Hello,

We supply small metalwork shops and need a 3D modular welding table: a flat, perforated table with fixture holes in the top and in all four sides. Welders will locate, clamp and tack frames and brackets on it. We expect to sell about 500 a year. Our buyers can't afford a precision machined table, so price matters a good deal, but it mustn't feel like a throwaway.

It has to take work of 1300 x 850 mm with room for stops around it, and stand in a bay of 1700 x 1150 mm. The working face should be 850 to 950 mm high and stand level on floors that fall up to 2 degrees. The space below must stay open from every side.

Our customers own system 16 fixtures: holes 16.0 to 16.2 mm on a 50 x 50 mm grid, first row 25 mm from the edge. Side rows lie 30 and 80 mm below the face. Clamp posts reach 75 mm below the surface they stand on. Two tables bolted together must continue the grid.

Loads are 2000 kg spread over the top, 200 kg on any one spot and a 500 N sideways push. Keep a factor of 1.5 on yield, even with a chip under a foot. People also drag these tables, and feet catch. The face should be flat within 1.5 mm in a metre, and sag no more than 1 mm a metre under load.

Expect spatter, grinding dust and scraping. The welding return clamp goes on the table. Our hoist lifts 250 kg. The table must ship flat and go together with ordinary hand tools.

Regards

**Design reasoning**

**What the table has to withstand**

The loads are 2000 kg spread (20 kN), 2 kN on one spot and a 500 N push. With about 2 kN of own weight, each of four feet carries 22/4 = 5.5 kN. For dragging, I take 1 kN sideways on one caught foot. The allowable stress is 355/1.5 = 237 MPa in S355 plate, 345/1.5 = 230 MPa in the stems' 20 mm S355 bar and 235/1.5 = 157 MPa in S235.

**Keeping a large perforated face stiff**

1. *Top of 1500 x 1000 mm.* This gives 30 x 20 holes with 25 mm at each edge, so the grid runs on across two joined tables. The largest work leaves 100 mm at each end and 75 mm at each side for stops.

2. *A ribbed box, open below.* A 10 mm plate carried only by its four sides would sag about 5 mm under 20 kN, even without its holes. Getting that to 1 mm takes at least 17.5 mm of plate, or about 81 kg more steel. Seven ribs weigh about 44 kg and do better. A cast top would need patterns and machining, which the price rules out.

3. *Ribs between the hole rows.* Three long ribs stand at 0 and ±400 mm, and four cross ribs at about ±200 and ±650 mm. All lie midway between rows, so no rib blocks a hole. The largest bay is 400 x 450 mm.

4. *10 mm top plate.* With hinged edges, 2 kN in the largest bay gives 0.14 × 2000 × 400²/(210,000 × 10³) = 0.21 mm, or about 0.31 mm after dividing by the 68% of plate left between holes. The limit over 400 mm is 0.4 mm. On the same basis, 8 mm plate reaches about 0.6 mm. A 12 mm plate would add about 28 kg in top and aprons for stiffness that isn't needed.

5. *90 mm webs under the plate.* The box is 100 mm deep, which leaves 12 mm of steel below the lower side holes. Counting the top plate at a hole row, the long section has I ≈ 9.0 × 10⁶ mm⁴. Over 1300 mm between legs the sag is 5 × 13.3 × 1300⁴/(384 × 210,000 × 9.0 × 10⁶) ≈ 0.3 mm. Stress at the lower edge is about 24 MPa, or some 72 MPa beside a hole, and about 32 MPa under the rib windows at mid-span.

**Getting it flat without machining**

6. *The rib edges set the face.* Laser-cut edges are straighter than rolled plate, so the top is clamped against them. Tabs only locate. The ribs halve into each other with 0.5 mm play at the notch floors, so both sets reach the plate.

7. *Play for real plate.* Ribs are 8 mm, and slots and notches are 9 mm wide, which accepts plate up to 0.9 mm over size. Along the slots of the top and aprons a 20 mm tab has 0.5 mm play. Tabs are 5 mm long in 10 mm plate, so they end below the face and all welding is done from the open side.

8. *Aprons pulled square.* Middle holes in the aprons line up with 50 mm windows in the ribs. Tie rods pass through them to draw the aprons onto the rib ends. Rods in the two directions would meet at one height, so each pair of aprons is drawn up and tacked in turn.

**Legs with no braces**

9. *Four bolted legs at the outer rib crossings.* Braces would close the space below, and welded legs would not ship flat. Legs bolted to the aprons would cover fixture holes. Set in 100 mm from each edge, they leave the sides free.

10. *Mounting plates let into the ribs.* Each is 120 x 120 x 10 mm in an 11 mm seat. Its upper face is 89 mm below the working face, clear of 75 mm clamp posts and about 1 mm below the lower side holes. M10 x 20 bolts end flush with it.

11. *60 x 60 x 3 mm tube, S235.* At the highest setting, the caught foot puts about 830 N m on the leg: 830/11.7 cm³ = 71 MPa, or about 94 MPa at a corner if the push is diagonal. A 40 x 40 x 3 mm tube has at most 5.1 cm³ and exceeds 157 MPa. The same moment puts 830/0.08 = 10.4 kN on one plug weld of 20 x 8 mm, or 65 MPa. Two bolts share that pull at 5.2 kN each, or one takes 7.3 kN if the push is diagonal, against about 22 kN of preload at 45 N m.

**Standing level on a bad floor**

12. *M20 screw feet with 60 mm of travel.* Across the legs' diagonal of 1526 mm, a 2 degree fall is 53 mm. The 115 mm stem covers a 10 mm spanner gap, 60 mm travel, the 18 mm nut, the 6 mm end plate and 21 mm for a stop bolt. Its lead angle of 2.5 degrees is far below the friction angle, so it holds its setting.

13. *A swivelling disc.* A fixed 70 mm disc on a sloping floor would bear on its rim. Then 5.5 kN × 35 mm bends the thread root to about 404 MPa, which fails. A ball end allows 5 degrees each way: 2 for the floor and 3 for a chip. That takes a chip of 70 × tan 3° = 3.7 mm under the rim, or half that near the middle; with 3 degrees in all, 1.2 mm under the rim would already bend the stem. The stem then sees about 24 MPa in compression, 21 MPa from the side push and 24 MPa from swivel friction.

14. *A seat of the ball's own radius.* In a plain cone the ball would bear on a thin ring, at an estimated 600 MPa. A seat of 14 mm radius, 12 to 16 mm across, spreads the load over 88 mm²: 5500/88 = 63 MPa, or 188 MPa if only a third of it bears.

15. *8 mm discs.* With a chip under the rim at 2000 kg, I estimate 350 MPa in a 6 mm disc, a factor of only 1.0. At 8 mm it is 350 × (6/8)² = 197 MPa, or about 205 MPa with the wider hole and recess that the swivel needs.

**Making 500 a year**

- Top, aprons and ribs: S355, laser cut. One table has 810 fixture and tie-rod holes, too many to drill cheaply, and dies would not pay. Holes are cut at 16.1 mm and gauged. Webs between cuts stay generous, and ribs get 1.5 mm lead-ins. The steel is oiled, not painted, so return current passes.
- Mounting plates: laser cut, then drilled and tapped in a jig.
- Legs: sawn tube with a 25 mm hole drilled in one side, laser-cut head and end plates and an M20 nut, welded in a jig. The thread is tapped through nut and end plate together. Legs are powder coated with threads and bolting faces masked.
- Stems: turned S355, flats milled, cross-drilled, tapped M10 and deburred, zinc plated. Discs: laser cut, seat cut with a form tool of the ball's radius, countersunk below, powder coated with the seat masked.
- Bought: four M20 nuts, twenty M10 x 20 bolts, the four stop bolts among them in grade 10.9, and sixteen washers.

**Building it face down**

1. Lay the top on a flat bed. Stand the cross ribs in their slots and lower the long ribs over them.
2. Clamp down and tack from the middle outward.
3. Slide on the short aprons, hold them to the grid with pinned setting squares, draw them up with tie rods and tack them. Take the rods out and do the same with the long aprons, which go over the corner keys.
4. Check flatness and diagonals, then weld in short stitches.
5. Plug-weld the mounting plates, keeping the welds below flush.
6. Bolt on the finished legs and screw in the feet, each already riveted loosely to its disc. Turn each stem until its cross hole faces the hole in the tube, and fit the stop bolt with thread lock.
7. Turn upright and level until all four feet carry.

**Against the brief**

- Work size and bay: met, 1500 x 1000 mm overall.
- Height: met, 870 to 930 mm.
- 2 degree floor: met, with 60 mm travel and 5 degrees of swivel.
- Open below: met, no braces.
- System 16 grid and side rows: met by layout; hole size is gauged on each batch. The side rows are **missed** with a top 0.9 mm over size, which lowers them to 30.9 and 80.9 mm. The aprons' upper edges must be cut back and their rib slots lengthened, so that the squares can set the rows from the face.
- 75 mm clamp posts: met, 89 mm free over the legs and 96 mm behind the sides.
- Joined tables: met by layout, 50 mm across the joint; **missed** with over-size plate, as aprons 0.9 mm too thick stand proud and widen it to 51.8 mm. Ribs and short aprons must be shortened and the notches in the top and long aprons deepened, so that the tie rods can draw the outer faces flush with the top's edges, against shims at the rib ends; this is to be tested.
- Spread load and push at 1.5 on yield: met by calculation in the box lengthwise, leg tubes, stems and ball seats on a clean floor; to be worked out in the cross ribs, which are halved midway between the legs; to be tested in the end plates.
- Spot load: sag met, about 0.31 mm; stress to be tested.
- Chip under a foot: met by calculation, about 205 MPa in the disc at 2000 kg, a factor of 1.7. On a 2 degree floor this holds for chips up to 3.7 mm under the rim and 1.8 mm near the middle; larger ones bend the stem. To be tested; floors should be swept. The buyer must still say how thick chips get; more swivel takes a wider hole and recess in the disc.
- Dragging: met by calculation for the assumed 1 kN in the tube, about 94 MPa, and in the stem, where 1 kN × 80 mm bends the thread root to 168 MPa. Bending of the mounting plate and the end plate, and the side load on the stem's spigot, are to be tested.
- Sag: met by calculation lengthwise, about 0.3 mm over 1300 mm; not shown across the 800 mm between legs, which needs its own sum before release; to be confirmed on the first table.
- Flatness: to be tested. I aim for 1 mm a metre as welded.
- Hoist: met, about 209 kg.
- Return current: met, bare steel top and sides.
- Spatter, dust and scraping: the box has no paint to spoil; wear of the holes and dust in foot threads and ball seats are to be tested.
- Flat shipping and hand tools: met, a 100 mm deep box and one 16 mm size for bolts and feet, as a spanner and a socket.
- Price: not costed; steel, cutting and welding must be quoted first.

Open until the buyer answers: locking bolts with a fixed grip for 12 mm plate won't clamp on 10 mm, so users need M16 bolts with nuts or adjustable ones. If customers own fixed ones, top and aprons must be 12 mm thick. Sixteen holes over the legs are hard to reach from below; will bolts locked from above do there? One trade-off I accept: the bare top needs regular oiling.

**Feet that can't be wound out under load**

Without an outward stop, a foot wound too far can strip its thread and drop a loaded table. So an M10 x 20 bolt crosses each stem above the end plate, put in through the hole in the tube's side once the foot is screwed in. Its head meets the end plate at a gap of 71 to 72 mm, with the nut still full of thread. The table's weight never rests on this bolt. A spanner turned against it with 30 N m presses it with at most 30/(0.2 × 0.02) = 7.5 kN, which bends it to about 450 MPa; grade 8.8 yields at 640 MPa, a factor of only 1.4, so it must be bought in grade 10.9, with 900 MPa. The hole in the tube sits low, where a caught foot gives less than a fifth of the moment at the top.

**Still to be drawn**

The change to ribs, aprons and notches for over-size plate is not in the model that follows. It holds up release, because the brief's targets for side rows and joined tables stand.

design.py (build123d, millimetres) builds the pieces and their assembly, and ends with product, the parts list, where each made piece names the folder of its shop programs. Its other words: bodies: what moves as one, the first standing still; joins: how the copies of a body hold; joints: a tree, each at 0 in the pose drawn; stops: copies that meet at the end of a range; order: each copy with the way it comes from, and how far; show: about six seconds of the product at work; set: formed after fitting; carries: the load of its use; yearly: how many are made in a year; spec: the ratings, loads, sizes and flows of such a product.

FILE: design.py
"""3D modular welding table, 1500 x 1000: a tab-and-slot steel box on four bolted legs with screw feet."""
from build123d import *


# Table top
WIDTH, LENGTH, DEPTH, HEIGHT = 1000, 1500, 100, 895
# fixtures are held by M16 bolts with nuts, or by locking bolts with an adjustable grip
PLATE_T = 10  # top plate, aprons and mounting plates
RIB_T = 8
WEB_H = DEPTH - PLATE_T  # aprons and ribs stand under the top plate
PITCH, HOLE_D, HOLE_TOL = 50, 16.1, 0.1  # weld table system 16: the middle of 16 +0.2, checked by plug gauge
TAB_W, TAB_L = 20, 5  # tabs end below the outer faces
PLAY = 0.5  # of a tab along its slot, half on each side
RIB_PLAY = 1  # across slots and crossings, for rib plate up to 0.9 over size (EN 10029 class A)
RIB_SHIFT = RIB_PLAY / 2  # cross ribs are clamped to the inner flank of their notches for welding
LEAD_IN = 1.5  # on the ribs' tabs and at the mouths of their notches
EDGE_R = 2  # plate corners that hands meet
LEG_X, LEG_Y, INNER_RIB_Y = 400, 650, 200
RIBS_X = (-LEG_X, 0, LEG_X)
RIBS_Y = (-LEG_Y, -INNER_RIB_Y, INNER_RIB_Y, LEG_Y)
BAYS_X, BAYS_Y = (-200, 200), (-450, 0, 450)  # rib tabs, rib windows and tie rod holes
WINDOW_D = 50

# Leg joint
MOUNT_W, SEAT_DEPTH = 120, 11  # let into the ribs, below the pins of the lower apron row
PLUG_SPAN, SEAT_PLAY = 80, 2  # two tabs on each rib are plug welded in the mounting plate
HEAD_W, HEAD_T, CORNER_R, VENT_D = 110, 8, 8, 20
BOLT_D, BOLT_L, BOLT_HOLE_D, BOLT_SQUARE = 10, 20, 11, 80
BOLT_PITCH, BOLT_AF, BOLT_HEAD_H = 1.5, 16, 6.4  # ISO 4017 M10
WASHER_D, WASHER_BORE, WASHER_T = 20, 10.5, 2  # ISO 7089 M10

# Leg and foot
TUBE_W, TUBE_R = 60, 6
TUBE_WALL = 3
END_W, END_T, END_R = 62, 6, 1
NUT_AF, NUT_H, NUT_CHAMFER = 30, 18, 3  # ISO 4032 M20
STEM_D, STEM_PITCH = 20, 2.5  # ISO 261 M20
STEM_L, STEM_CHAMFER = 115, 2  # above the disc
FLATS_AF, FLATS_L = BOLT_AF, 10  # for the spanner of the leg bolts
DISC_D, DISC_T = 70, 8
FOOT_GAP = 35  # disc to nut, as set
FOOT_TRAVEL = 60  # with the flats clear of the nut and the nut filled
STOP_GAP = 72  # disc to nut when the stop bolt meets the end plate; a corner of its head meets it 1.2 sooner
STOP_Z = STOP_GAP + NUT_H + END_T + BOLT_AF / 2  # stop bolt above the disc
ACCESS_D = 25  # in the tube's side, for the stop bolt and its socket

# Swivel: the stem's ball end stands in a greased cup in the disc, and a loosely riveted spigot keeps the disc on
BALL_R, CUP_D = 14, 16  # the cup has the ball's radius
SPIGOT_D, SPIGOT_L, RIVET_D = 9, 7.2, 13.5  # the head stays above the sole
DISC_HOLE_D, RECESS_D = 12, 19.6
SWIVEL = 5  # degrees each way, until the head meets its recess
BALL_Z = (BALL_R ** 2 - (CUP_D / 2) ** 2) ** 0.5  # ball centre above the disc

# Heights above the floor
WEB_Z = HEIGHT - PLATE_T - WEB_H / 2
HEAD_Z = HEIGHT - DEPTH + SEAT_DEPTH - PLATE_T - HEAD_T
NUT_Z = DISC_T + FOOT_GAP
TUBE_Z = NUT_Z + NUT_H + END_T
TUBE_L = HEAD_Z - TUBE_Z

INNER_W, INNER_L = WIDTH - 2 * PLATE_T, LENGTH - 2 * PLATE_T
SLOT_L, SLOT_W = TAB_W + PLAY, RIB_T + RIB_PLAY
LEGS = [(x, y) for y in (-LEG_Y, LEG_Y) for x in (-LEG_X, LEG_X)]
BOLTS = [(x * BOLT_SQUARE / 2, y * BOLT_SQUARE / 2) for y in (-1, 1) for x in (-1, 1)]


def make_top_plate():
    with BuildPart() as plate:
        with BuildSketch():
            RectangleRounded(WIDTH, LENGTH, EDGE_R)
            with GridLocations(PITCH, PITCH, WIDTH // PITCH, LENGTH // PITCH):
                Circle(HOLE_D / 2, mode=Mode.SUBTRACT)
            # Slots for the rib tabs
            with Locations([(x, y) for x in RIBS_X for y in BAYS_Y]):
                Rectangle(SLOT_W, SLOT_L, mode=Mode.SUBTRACT)
            with Locations([(x, y) for x in BAYS_X for y in RIBS_Y]):
                Rectangle(SLOT_L, SLOT_W, mode=Mode.SUBTRACT)
            # Edge notches for the apron tabs
            with Locations([(x, side * LENGTH / 2) for x in RIBS_X for side in (-1, 1)]):
                Rectangle(SLOT_L, 2 * PLATE_T + PLAY, mode=Mode.SUBTRACT)
            with Locations([(side * WIDTH / 2, y) for y in RIBS_Y for side in (-1, 1)]):
                Rectangle(2 * PLATE_T + PLAY, SLOT_L, mode=Mode.SUBTRACT)
        extrude(amount=PLATE_T)
    return plate.part


def tabbed_strip(length, tabs):
    """Outline of an apron or rib, with tabs that go up into the top plate."""
    Rectangle(length, WEB_H)
    with Locations([(x, WEB_H / 2) for x in tabs]):
        Rectangle(TAB_W, 2 * TAB_L)


def apron_openings(length, ribs, bays):
    """Two rows of fixture holes, a tie rod hole at each bay and a slot at each rib."""
    with GridLocations(PITCH, PITCH, length // PITCH, 2):
        Circle(HOLE_D / 2, mode=Mode.SUBTRACT)
    with Locations([(x, 0) for x in bays]):
        Circle(HOLE_D / 2, mode=Mode.SUBTRACT)
    with Locations([(x, 0) for x in ribs]):
        Rectangle(SLOT_W, SLOT_L, mode=Mode.SUBTRACT)


def make_short_apron():
    with BuildPart() as apron:
        with BuildSketch():
            tabbed_strip(INNER_W, RIBS_X)
            Rectangle(INNER_W + 2 * TAB_L, TAB_W)  # corner keys
            apron_openings(WIDTH, RIBS_X, BAYS_X)
        extrude(amount=PLATE_T)
    return apron.part


def make_long_apron():
    with BuildPart() as apron:
        with BuildSketch() as strip:
            tabbed_strip(LENGTH, RIBS_Y)
            fillet(strip.vertices().group_by(Axis.Y)[0], EDGE_R)
            with GridLocations(LENGTH, 0, 2, 1):  # notches for the corner keys
                Rectangle(2 * PLATE_T + PLAY, SLOT_L, mode=Mode.SUBTRACT)
            apron_openings(LENGTH, RIBS_Y, BAYS_Y)
        extrude(amount=PLATE_T)
    return apron.part


def rib(length, bays, crossings, notch_side, seats=()):
    """Windowed rib, halved at the crossings from above (1) or below (-1)"""
    with BuildPart() as web:
        with BuildSketch() as strip:
            tabbed_strip(length, bays)
            Rectangle(length + 2 * TAB_L, TAB_W)  # end tabs
            ends = strip.vertices().group_by(Axis.X)
            chamfer(ends[0] + ends[-1] + strip.vertices().group_by(Axis.Y)[-1], LEAD_IN)  # tab tips
            for x in seats:  # a seat with two tabs for each mounting plate
                with Locations((x, SEAT_DEPTH - WEB_H / 2)):
                    Rectangle(MOUNT_W + SEAT_PLAY, SEAT_DEPTH, align=(Align.CENTER, Align.MAX), mode=Mode.SUBTRACT)
                    with GridLocations(PLUG_SPAN, 0, 2, 1):
                        Rectangle(TAB_W, 2 * TAB_L)
            with Locations([(x, notch_side * WEB_H / 2) for x in crossings]):
                Rectangle(SLOT_W, WEB_H + PLAY, mode=Mode.SUBTRACT)
            chamfer([v for v in strip.vertices(Select.LAST) if abs(v.Y) > PLAY], LEAD_IN)  # notch mouths
            with Locations([(x, 0) for x in bays]):
                Circle(WINDOW_D / 2, mode=Mode.SUBTRACT)
        extrude(amount=RIB_T)
    return web.part


def make_inner_cross_rib():
    return rib(INNER_W, BAYS_X, RIBS_X, -1)


def make_outer_cross_rib():
    return rib(INNER_W, BAYS_X, RIBS_X, -1, seats=(-LEG_X, LEG_X))


def make_middle_long_rib():
    return rib(INNER_L, BAYS_Y, RIBS_Y, 1)


def make_outer_long_rib():
    return rib(INNER_L, BAYS_Y, RIBS_Y, 1, seats=(-LEG_Y, LEG_Y))


def mounting_blank():
    with BuildPart() as plate:
        with BuildSketch():
            RectangleRounded(MOUNT_W, MOUNT_W, CORNER_R)
            with PolarLocations(PLUG_SPAN / 2, 4):  # slots for the rib tabs and their plug welds
                Rectangle(TAB_W + SEAT_PLAY, SLOT_W, mode=Mode.SUBTRACT)
        extrude(amount=PLATE_T)
    return plate.part


def make_mounting_plate():
    with BuildPart() as plate:
        add(mounting_blank())
        with Locations(BOLTS):
            Hole(BOLT_D / 2)  # tapped M10
    return plate.part


def make_head_plate():
    with BuildPart() as plate:
        with BuildSketch():
            RectangleRounded(HEAD_W, HEAD_W, CORNER_R)
        extrude(amount=HEAD_T)
        Hole(VENT_D / 2)
        with Locations(BOLTS):
            Hole(BOLT_HOLE_D / 2)
    return plate.part


def make_leg_tube():
    with BuildPart() as tube:
        with BuildSketch():
            RectangleRounded(TUBE_W, TUBE_W, TUBE_R)
            offset(amount=-TUBE_WALL, mode=Mode.SUBTRACT)
        extrude(amount=TUBE_L)
        with Locations((TUBE_W / 2, 0, DISC_T + STOP_Z - TUBE_Z)):  # way in for the stop bolt, through one wall
            Cylinder(ACCESS_D / 2, TUBE_W / 2, rotation=(0, 90, 0), mode=Mode.SUBTRACT)
    return tube.part


def make_end_plate(hole_d=STEM_D):
    with BuildPart() as plate:
        with BuildSketch():
            RectangleRounded(END_W, END_W, END_R)
        extrude(amount=END_T)
        Hole(hole_d / 2)  # tapped M20 through the welded nut, as one thread
    return plate.part


def stem_blank(spigot_l):
    """The stem before it is riveted; z = 0 is the top of the disc."""
    with BuildPart() as stem:
        with BuildSketch(Plane.XZ) as profile:
            with Locations((0, BALL_Z)):
                Circle(BALL_R)
                Rectangle(STEM_D / 2, STEM_L - BALL_Z, align=Align.MIN)
            Rectangle(STEM_D / 2, 2 * STEM_L, align=(Align.MIN, Align.CENTER), mode=Mode.INTERSECT)
            Rectangle(SPIGOT_D / 2, spigot_l, align=(Align.MIN, Align.MAX))
            chamfer(profile.vertices().group_by(Axis.Y)[-1].sort_by(Axis.X)[-1], STEM_CHAMFER)
        revolve(axis=Axis.Z)
        with BuildSketch(Plane.XY.offset(FLATS_L)):  # spanner flats
            with GridLocations(FLATS_AF + STEM_D, 0, 2, 1):
                Rectangle(STEM_D, STEM_D)
        extrude(amount=-FLATS_L - spigot_l, mode=Mode.SUBTRACT)
        with Locations((0, 0, STOP_Z)):  # tapped M10 for the stop bolt
            Cylinder(BOLT_D / 2, 2 * STEM_D, rotation=(0, 90, 0), mode=Mode.SUBTRACT)
    return stem.part


def make_foot_stem():
    with BuildPart() as stem:
        add(stem_blank(SPIGOT_L))
        with Locations((0, 0, -SPIGOT_L)):  # riveted head
            Cone(RIVET_D / 2, SPIGOT_D / 2, (RIVET_D - SPIGOT_D) / 2, align=(Align.CENTER, Align.CENTER, Align.MIN))
    return stem.part


def disc_blank():
    with BuildPart() as disc:
        with BuildSketch():
            Circle(DISC_D / 2)
        extrude(amount=DISC_T)
        Hole(DISC_HOLE_D / 2)
    return disc.part


def make_foot_disc():
    with BuildPart() as disc:
        add(disc_blank())
        sole = disc.faces().sort_by(Axis.Z)[0]
        with Locations((0, 0, DISC_T + BALL_Z)):  # seat for the ball end
            Sphere(BALL_R, mode=Mode.SUBTRACT)
        with Locations(sole):  # room for the riveted head
            CounterSinkHole(DISC_HOLE_D / 2, RECESS_D / 2, counter_sink_angle=90)
    return disc.part


def make_foot_nut():
    with BuildPart() as nut:
        with BuildSketch():
            RegularPolygon(NUT_AF / 2, 6, major_radius=False)
        extrude(amount=NUT_H)
        with BuildSketch(Plane.XZ) as blank:  # chamfers the six corners on both faces
            Rectangle(NUT_AF / 2 + NUT_CHAMFER, NUT_H, align=Align.MIN)
            chamfer(blank.vertices().group_by(Axis.X)[-1], NUT_CHAMFER)
        revolve(axis=Axis.Z, mode=Mode.INTERSECT)
        Hole(STEM_D / 2)
    return nut.part


def make_leg_bolt():
    with BuildPart() as bolt:
        with BuildSketch():
            RegularPolygon(BOLT_AF / 2, 6, major_radius=False)
        extrude(amount=BOLT_HEAD_H)
        with BuildSketch():
            Circle(BOLT_D / 2)
        extrude(amount=-BOLT_L)
    return bolt.part


def make_stop_bolt():
    return make_leg_bolt()


def make_washer():
    with BuildPart() as washer:
        with BuildSketch():
            Circle(WASHER_D / 2)
        extrude(amount=WASHER_T)
        Hole(WASHER_BORE / 2)
    return washer.part


def across(y, thickness):
    """Stands a strip on edge across the table, centred on y."""
    return Location((0, y + thickness / 2, WEB_Z), (90, 0, 0))


def along(x, thickness):
    """Stands a strip on edge along the table, centred on x."""
    return Location((x - thickness / 2, 0, WEB_Z), (90, 90, 0))


if __name__ == "__main__":
    short_apron, long_apron = make_short_apron(), make_long_apron()
    inner_cross_rib, outer_cross_rib = make_inner_cross_rib(), make_outer_cross_rib()
    outer_long_rib, mounting_plate = make_outer_long_rib(), make_mounting_plate()
    head_plate, leg_tube, end_plate = make_head_plate(), make_leg_tube(), make_end_plate()
    foot_nut, foot_stem, foot_disc = make_foot_nut(), make_foot_stem(), make_foot_disc()
    leg_bolt, stop_bolt, washer = make_leg_bolt(), make_stop_bolt(), make_washer()
    bolt_places = [(x + dx, y + dy, HEAD_Z - WASHER_T) for x, y in LEGS for dx, dy in BOLTS]
    assembly = Compound(children=[
        Location((0, 0, HEIGHT - PLATE_T)) * make_top_plate(),  # Top plate-1
        *[across(side * (LENGTH - PLATE_T) / 2, PLATE_T) * short_apron for side in (-1, 1)],  # Short apron
        *[along(side * (WIDTH - PLATE_T) / 2, PLATE_T) * long_apron for side in (-1, 1)],  # Long apron
        *[across(side * (INNER_RIB_Y - RIB_SHIFT), RIB_T) * inner_cross_rib for side in (-1, 1)],  # Inner cross rib
        *[across(side * (LEG_Y - RIB_SHIFT), RIB_T) * outer_cross_rib for side in (-1, 1)],  # Outer cross rib
        along(0, RIB_T) * make_middle_long_rib(),  # Middle long rib-1
        *[along(x, RIB_T) * outer_long_rib for x in (-LEG_X, LEG_X)],  # Outer long rib
        *[Location((x, y, HEAD_Z + HEAD_T)) * mounting_plate for x, y in LEGS],  # Mounting plate
        *[Location((x, y, HEAD_Z)) * head_plate for x, y in LEGS],  # Head plate
        *[Location((x, y, TUBE_Z)) * leg_tube for x, y in LEGS],  # Leg tube
        *[Location((x, y, NUT_Z + NUT_H)) * end_plate for x, y in LEGS],  # End plate
        *[Location((x, y, NUT_Z)) * foot_nut for x, y in LEGS],  # Foot nut
        *[Location((x, y, DISC_T)) * foot_stem for x, y in LEGS],  # Foot stem
        *[Location((x, y, 0)) * foot_disc for x, y in LEGS],  # Foot disc
        *[Location(place) * washer for place in bolt_places],  # Washer
        *[Location(place, (180, 0, 0)) * leg_bolt for place in bolt_places],  # Leg bolt
        *[Location((x + STEM_D / 2, y, DISC_T + STOP_Z), (90, 90, 0)) * stop_bolt for x, y in LEGS],  # Stop bolt
    ])

S355, S235, RED = "structural steel S355", "mild steel S235", "#c23434 paint"
UP, DOWN = [0, 0, 1], [0, 0, -1]
CORNERS = range(1, len(LEGS) + 1)
CROSS_RIBS = ["Inner cross rib-1", "Inner cross rib-2", "Outer cross rib-1", "Outer cross rib-2"]
LONG_RIBS = ["Middle long rib-1", "Outer long rib-1", "Outer long rib-2"]
SHORT_APRONS, LONG_APRONS = ["Short apron-1", "Short apron-2"], ["Long apron-1", "Long apron-2"]
TURN = 360 / STEM_PITCH  # degrees of a foot for each millimetre
FOOT_IN = FOOT_GAP * TURN  # the disc meets the nut
FOOT_LOW = (FOOT_GAP - FLATS_L) * TURN  # lowest setting, the spanner still goes on
FOOT_HIGH = FOOT_LOW - FOOT_TRAVEL * TURN  # highest setting, just short of the stop
FOOT_OUT = (FOOT_GAP - STOP_GAP) * TURN  # the stop bolt meets the end plate
RATED_N = 20000  # 2000 kg, spread over the top


def copies(name, count):
    return [f"{name}-{n + 1}" for n in range(count)]


def welds(these, those):
    return [[a, b, "weld"] for a in these for b in those]


def leg_steps(n):
    """A leg is welded in a jig that centres its plates and nut, and a foot is riveted from coated pieces."""
    return [
        {"group": f"leg {n}", "steps": [
            {"put": [f"Leg tube-{n}"]},
            {"put": [f"Head plate-{n}"], "from": UP, "travel": 30},
            {"put": [f"End plate-{n}"], "from": DOWN, "travel": 30},
            {"put": [f"Foot nut-{n}"], "from": DOWN, "travel": 30}]},
        {"group": f"foot {n}", "steps": [
            {"put": [f"Foot disc-{n}"]},
            {"put": [f"Foot stem-{n}"], "from": UP, "travel": 30}]},
        {"put": [f"@leg {n}"], "from": DOWN, "travel": 30},
    ]


product = {
    "name": "3D modular welding table 1500 x 1000",
    "yearly": 500,
    "pieces": {
        "Top plate": {"folder": "top_plate", "material": S355, "finish": "steel"},
        "Short apron": {"folder": "short_apron", "material": S355, "finish": "steel"},
        "Long apron": {"folder": "long_apron", "material": S355, "finish": "steel"},
        "Inner cross rib": {"folder": "inner_cross_rib", "material": S355, "finish": "steel"},
        "Outer cross rib": {"folder": "outer_cross_rib", "material": S355, "finish": "steel"},
        "Middle long rib": {"folder": "middle_long_rib", "material": S355, "finish": "steel"},
        "Outer long rib": {"folder": "outer_long_rib", "material": S355, "finish": "steel"},
        "Mounting plate": {"folder": "mounting_plate", "material": S355, "finish": "steel"},
        "Head plate": {"folder": "head_plate", "material": S355, "finish": RED},
        "Leg tube": {"folder": "leg_tube", "material": S235, "finish": RED},
        "End plate": {"folder": "end_plate", "material": S355, "finish": RED},
        "Foot stem": {"folder": "foot_stem", "material": S355, "finish": "zinc steel", "set": True, "threads": [
            {"male": True, "d": STEM_D, "pitch": STEM_PITCH, "from": [0, 0, 0], "to": [0, 0, STEM_L]}]},
        "Foot disc": {"folder": "foot_disc", "material": S355, "finish": RED},
        "Foot nut": {"bought": f"ISO4032 M{STEM_D}", "finish": RED},  # unplated; the end plate's tap chases it
        "Washer": {"bought": f"ISO7089 M{BOLT_D}"},
        "Leg bolt": {"bought": f"ISO4017 M{BOLT_D}x{BOLT_L}"},
        "Stop bolt": {"bought": f"ISO4017 M{BOLT_D}x{BOLT_L}"},
    },
    "bodies": {"table": ["Top plate-1"],
               **{f"stem {n}": [f"Foot stem-{n}", f"Stop bolt-{n}"] for n in CORNERS},
               **{f"disc {n}": [f"Foot disc-{n}"] for n in CORNERS}},
    "joins": [
        # MIG stitches from the open side of the box, between the holes
        *welds(["Top plate-1"], CROSS_RIBS + LONG_RIBS + SHORT_APRONS + LONG_APRONS),
        *welds(LONG_RIBS + LONG_APRONS, CROSS_RIBS + SHORT_APRONS),
        # Four plug welds in each mounting plate, from the open side, left below its face
        *welds(["Outer cross rib-1"], ["Mounting plate-1", "Mounting plate-2"]),
        *welds(["Outer cross rib-2"], ["Mounting plate-3", "Mounting plate-4"]),
        *welds(["Outer long rib-1"], ["Mounting plate-1", "Mounting plate-3"]),
        *welds(["Outer long rib-2"], ["Mounting plate-2", "Mounting plate-4"]),
        # MIG seams on each leg
        *[[f"{a}-{n}", f"{b}-{n}", "weld"] for n in CORNERS for a, b in (
            ("Head plate", "Leg tube"), ("End plate", "Leg tube"), ("Foot nut", "End plate"))],
    ],
    "joints": [
        # A spanner turns the stem under load while the disc stands still; the thread locks itself
        *[{"name": f"level {n}", "type": "screw", "on": "table", "moves": f"stem {n}", "at": [x, y, NUT_Z],
           "axis": UP, "pitch": STEM_PITCH, "range": [FOOT_OUT, FOOT_IN]}
          for n, (x, y) in zip(CORNERS, LEGS)],
        # The disc hangs loose on its rivet and tilts to the floor, so that the stem is not bent
        *[{"name": f"swivel {n}", "type": "ball", "on": f"stem {n}", "moves": f"disc {n}",
           "at": [x, y, DISC_T + BALL_Z], "axis": UP, "range": [-SWIVEL, SWIVEL]}
          for n, (x, y) in zip(CORNERS, LEGS)],
    ],
    "stops": [{"joint": f"level {n}", "at": at, "between": [f"{a}-{n}", f"{b}-{n}"]} for n in CORNERS for at, a, b in (
        (FOOT_IN, "Foot disc", "Foot nut"), (FOOT_OUT, "Stop bolt", "End plate"))],
    # Built face down, clamped to a flat bed, and turned upright when the feet are in; flat within 1 mm a metre
    "order": [
        {"put": ["Top plate-1"]},
        {"put": CROSS_RIBS, "from": DOWN, "travel": 30},
        {"put": LONG_RIBS, "from": DOWN, "travel": DEPTH + 10},
        # Setting squares, pinned in the holes of top and apron, hold each apron on the grid until it is tacked
        {"put": ["Short apron-1"], "from": [0, -1, 0], "travel": 30},
        {"put": ["Short apron-2"], "from": [0, 1, 0], "travel": 30},
        {"put": ["Long apron-1"], "from": [-1, 0, 0], "travel": 30},
        {"put": ["Long apron-2"], "from": [1, 0, 0], "travel": 30},
        {"put": copies("Mounting plate", len(LEGS)), "from": DOWN, "travel": 30},
        *[step for n in CORNERS for step in leg_steps(n)],
        # The bolts are tightened to 45 N m on bare steel: the head plate's seat and washer faces are masked
        {"put": copies("Washer", len(LEGS) * len(BOLTS)), "from": DOWN, "travel": 30},
        {"put": copies("Leg bolt", len(LEGS) * len(BOLTS)), "from": DOWN, "travel": BOLT_L + 10},
        *[{"put": [f"@foot {n}"], "from": DOWN, "travel": STEM_L} for n in CORNERS],
        # Through the hole in each tube's side, with thread lock
        {"put": copies("Stop bolt", len(LEGS)), "from": [1, 0, 0], "travel": TUBE_W},
    ],
    "show": [{"move": {f"level {n}": angle for n in CORNERS}, "seconds": 2} for angle in (FOOT_LOW, FOOT_HIGH, 0)],
    "carries": [{"on": ["Top plate-1"], "newtons": RATED_N}],
    "spec": {
        "size": [LENGTH, WIDTH, HEIGHT],
        "grams": 209000,
        "mates": [[copy, "weld table 16"] for copy in ["Top plate-1"] + SHORT_APRONS + LONG_APRONS],
        "loads": [{"on": "Top plate-1", "newtons": 2000, "way": DOWN, "at": [BAYS_X[1], 0, HEIGHT]},  # work on one bay
                  {"on": "Long apron-1", "newtons": 500, "way": [1, 0, 0], "at": [-WIDTH / 2, 0, WEB_Z]}],  # a side push
    },
}
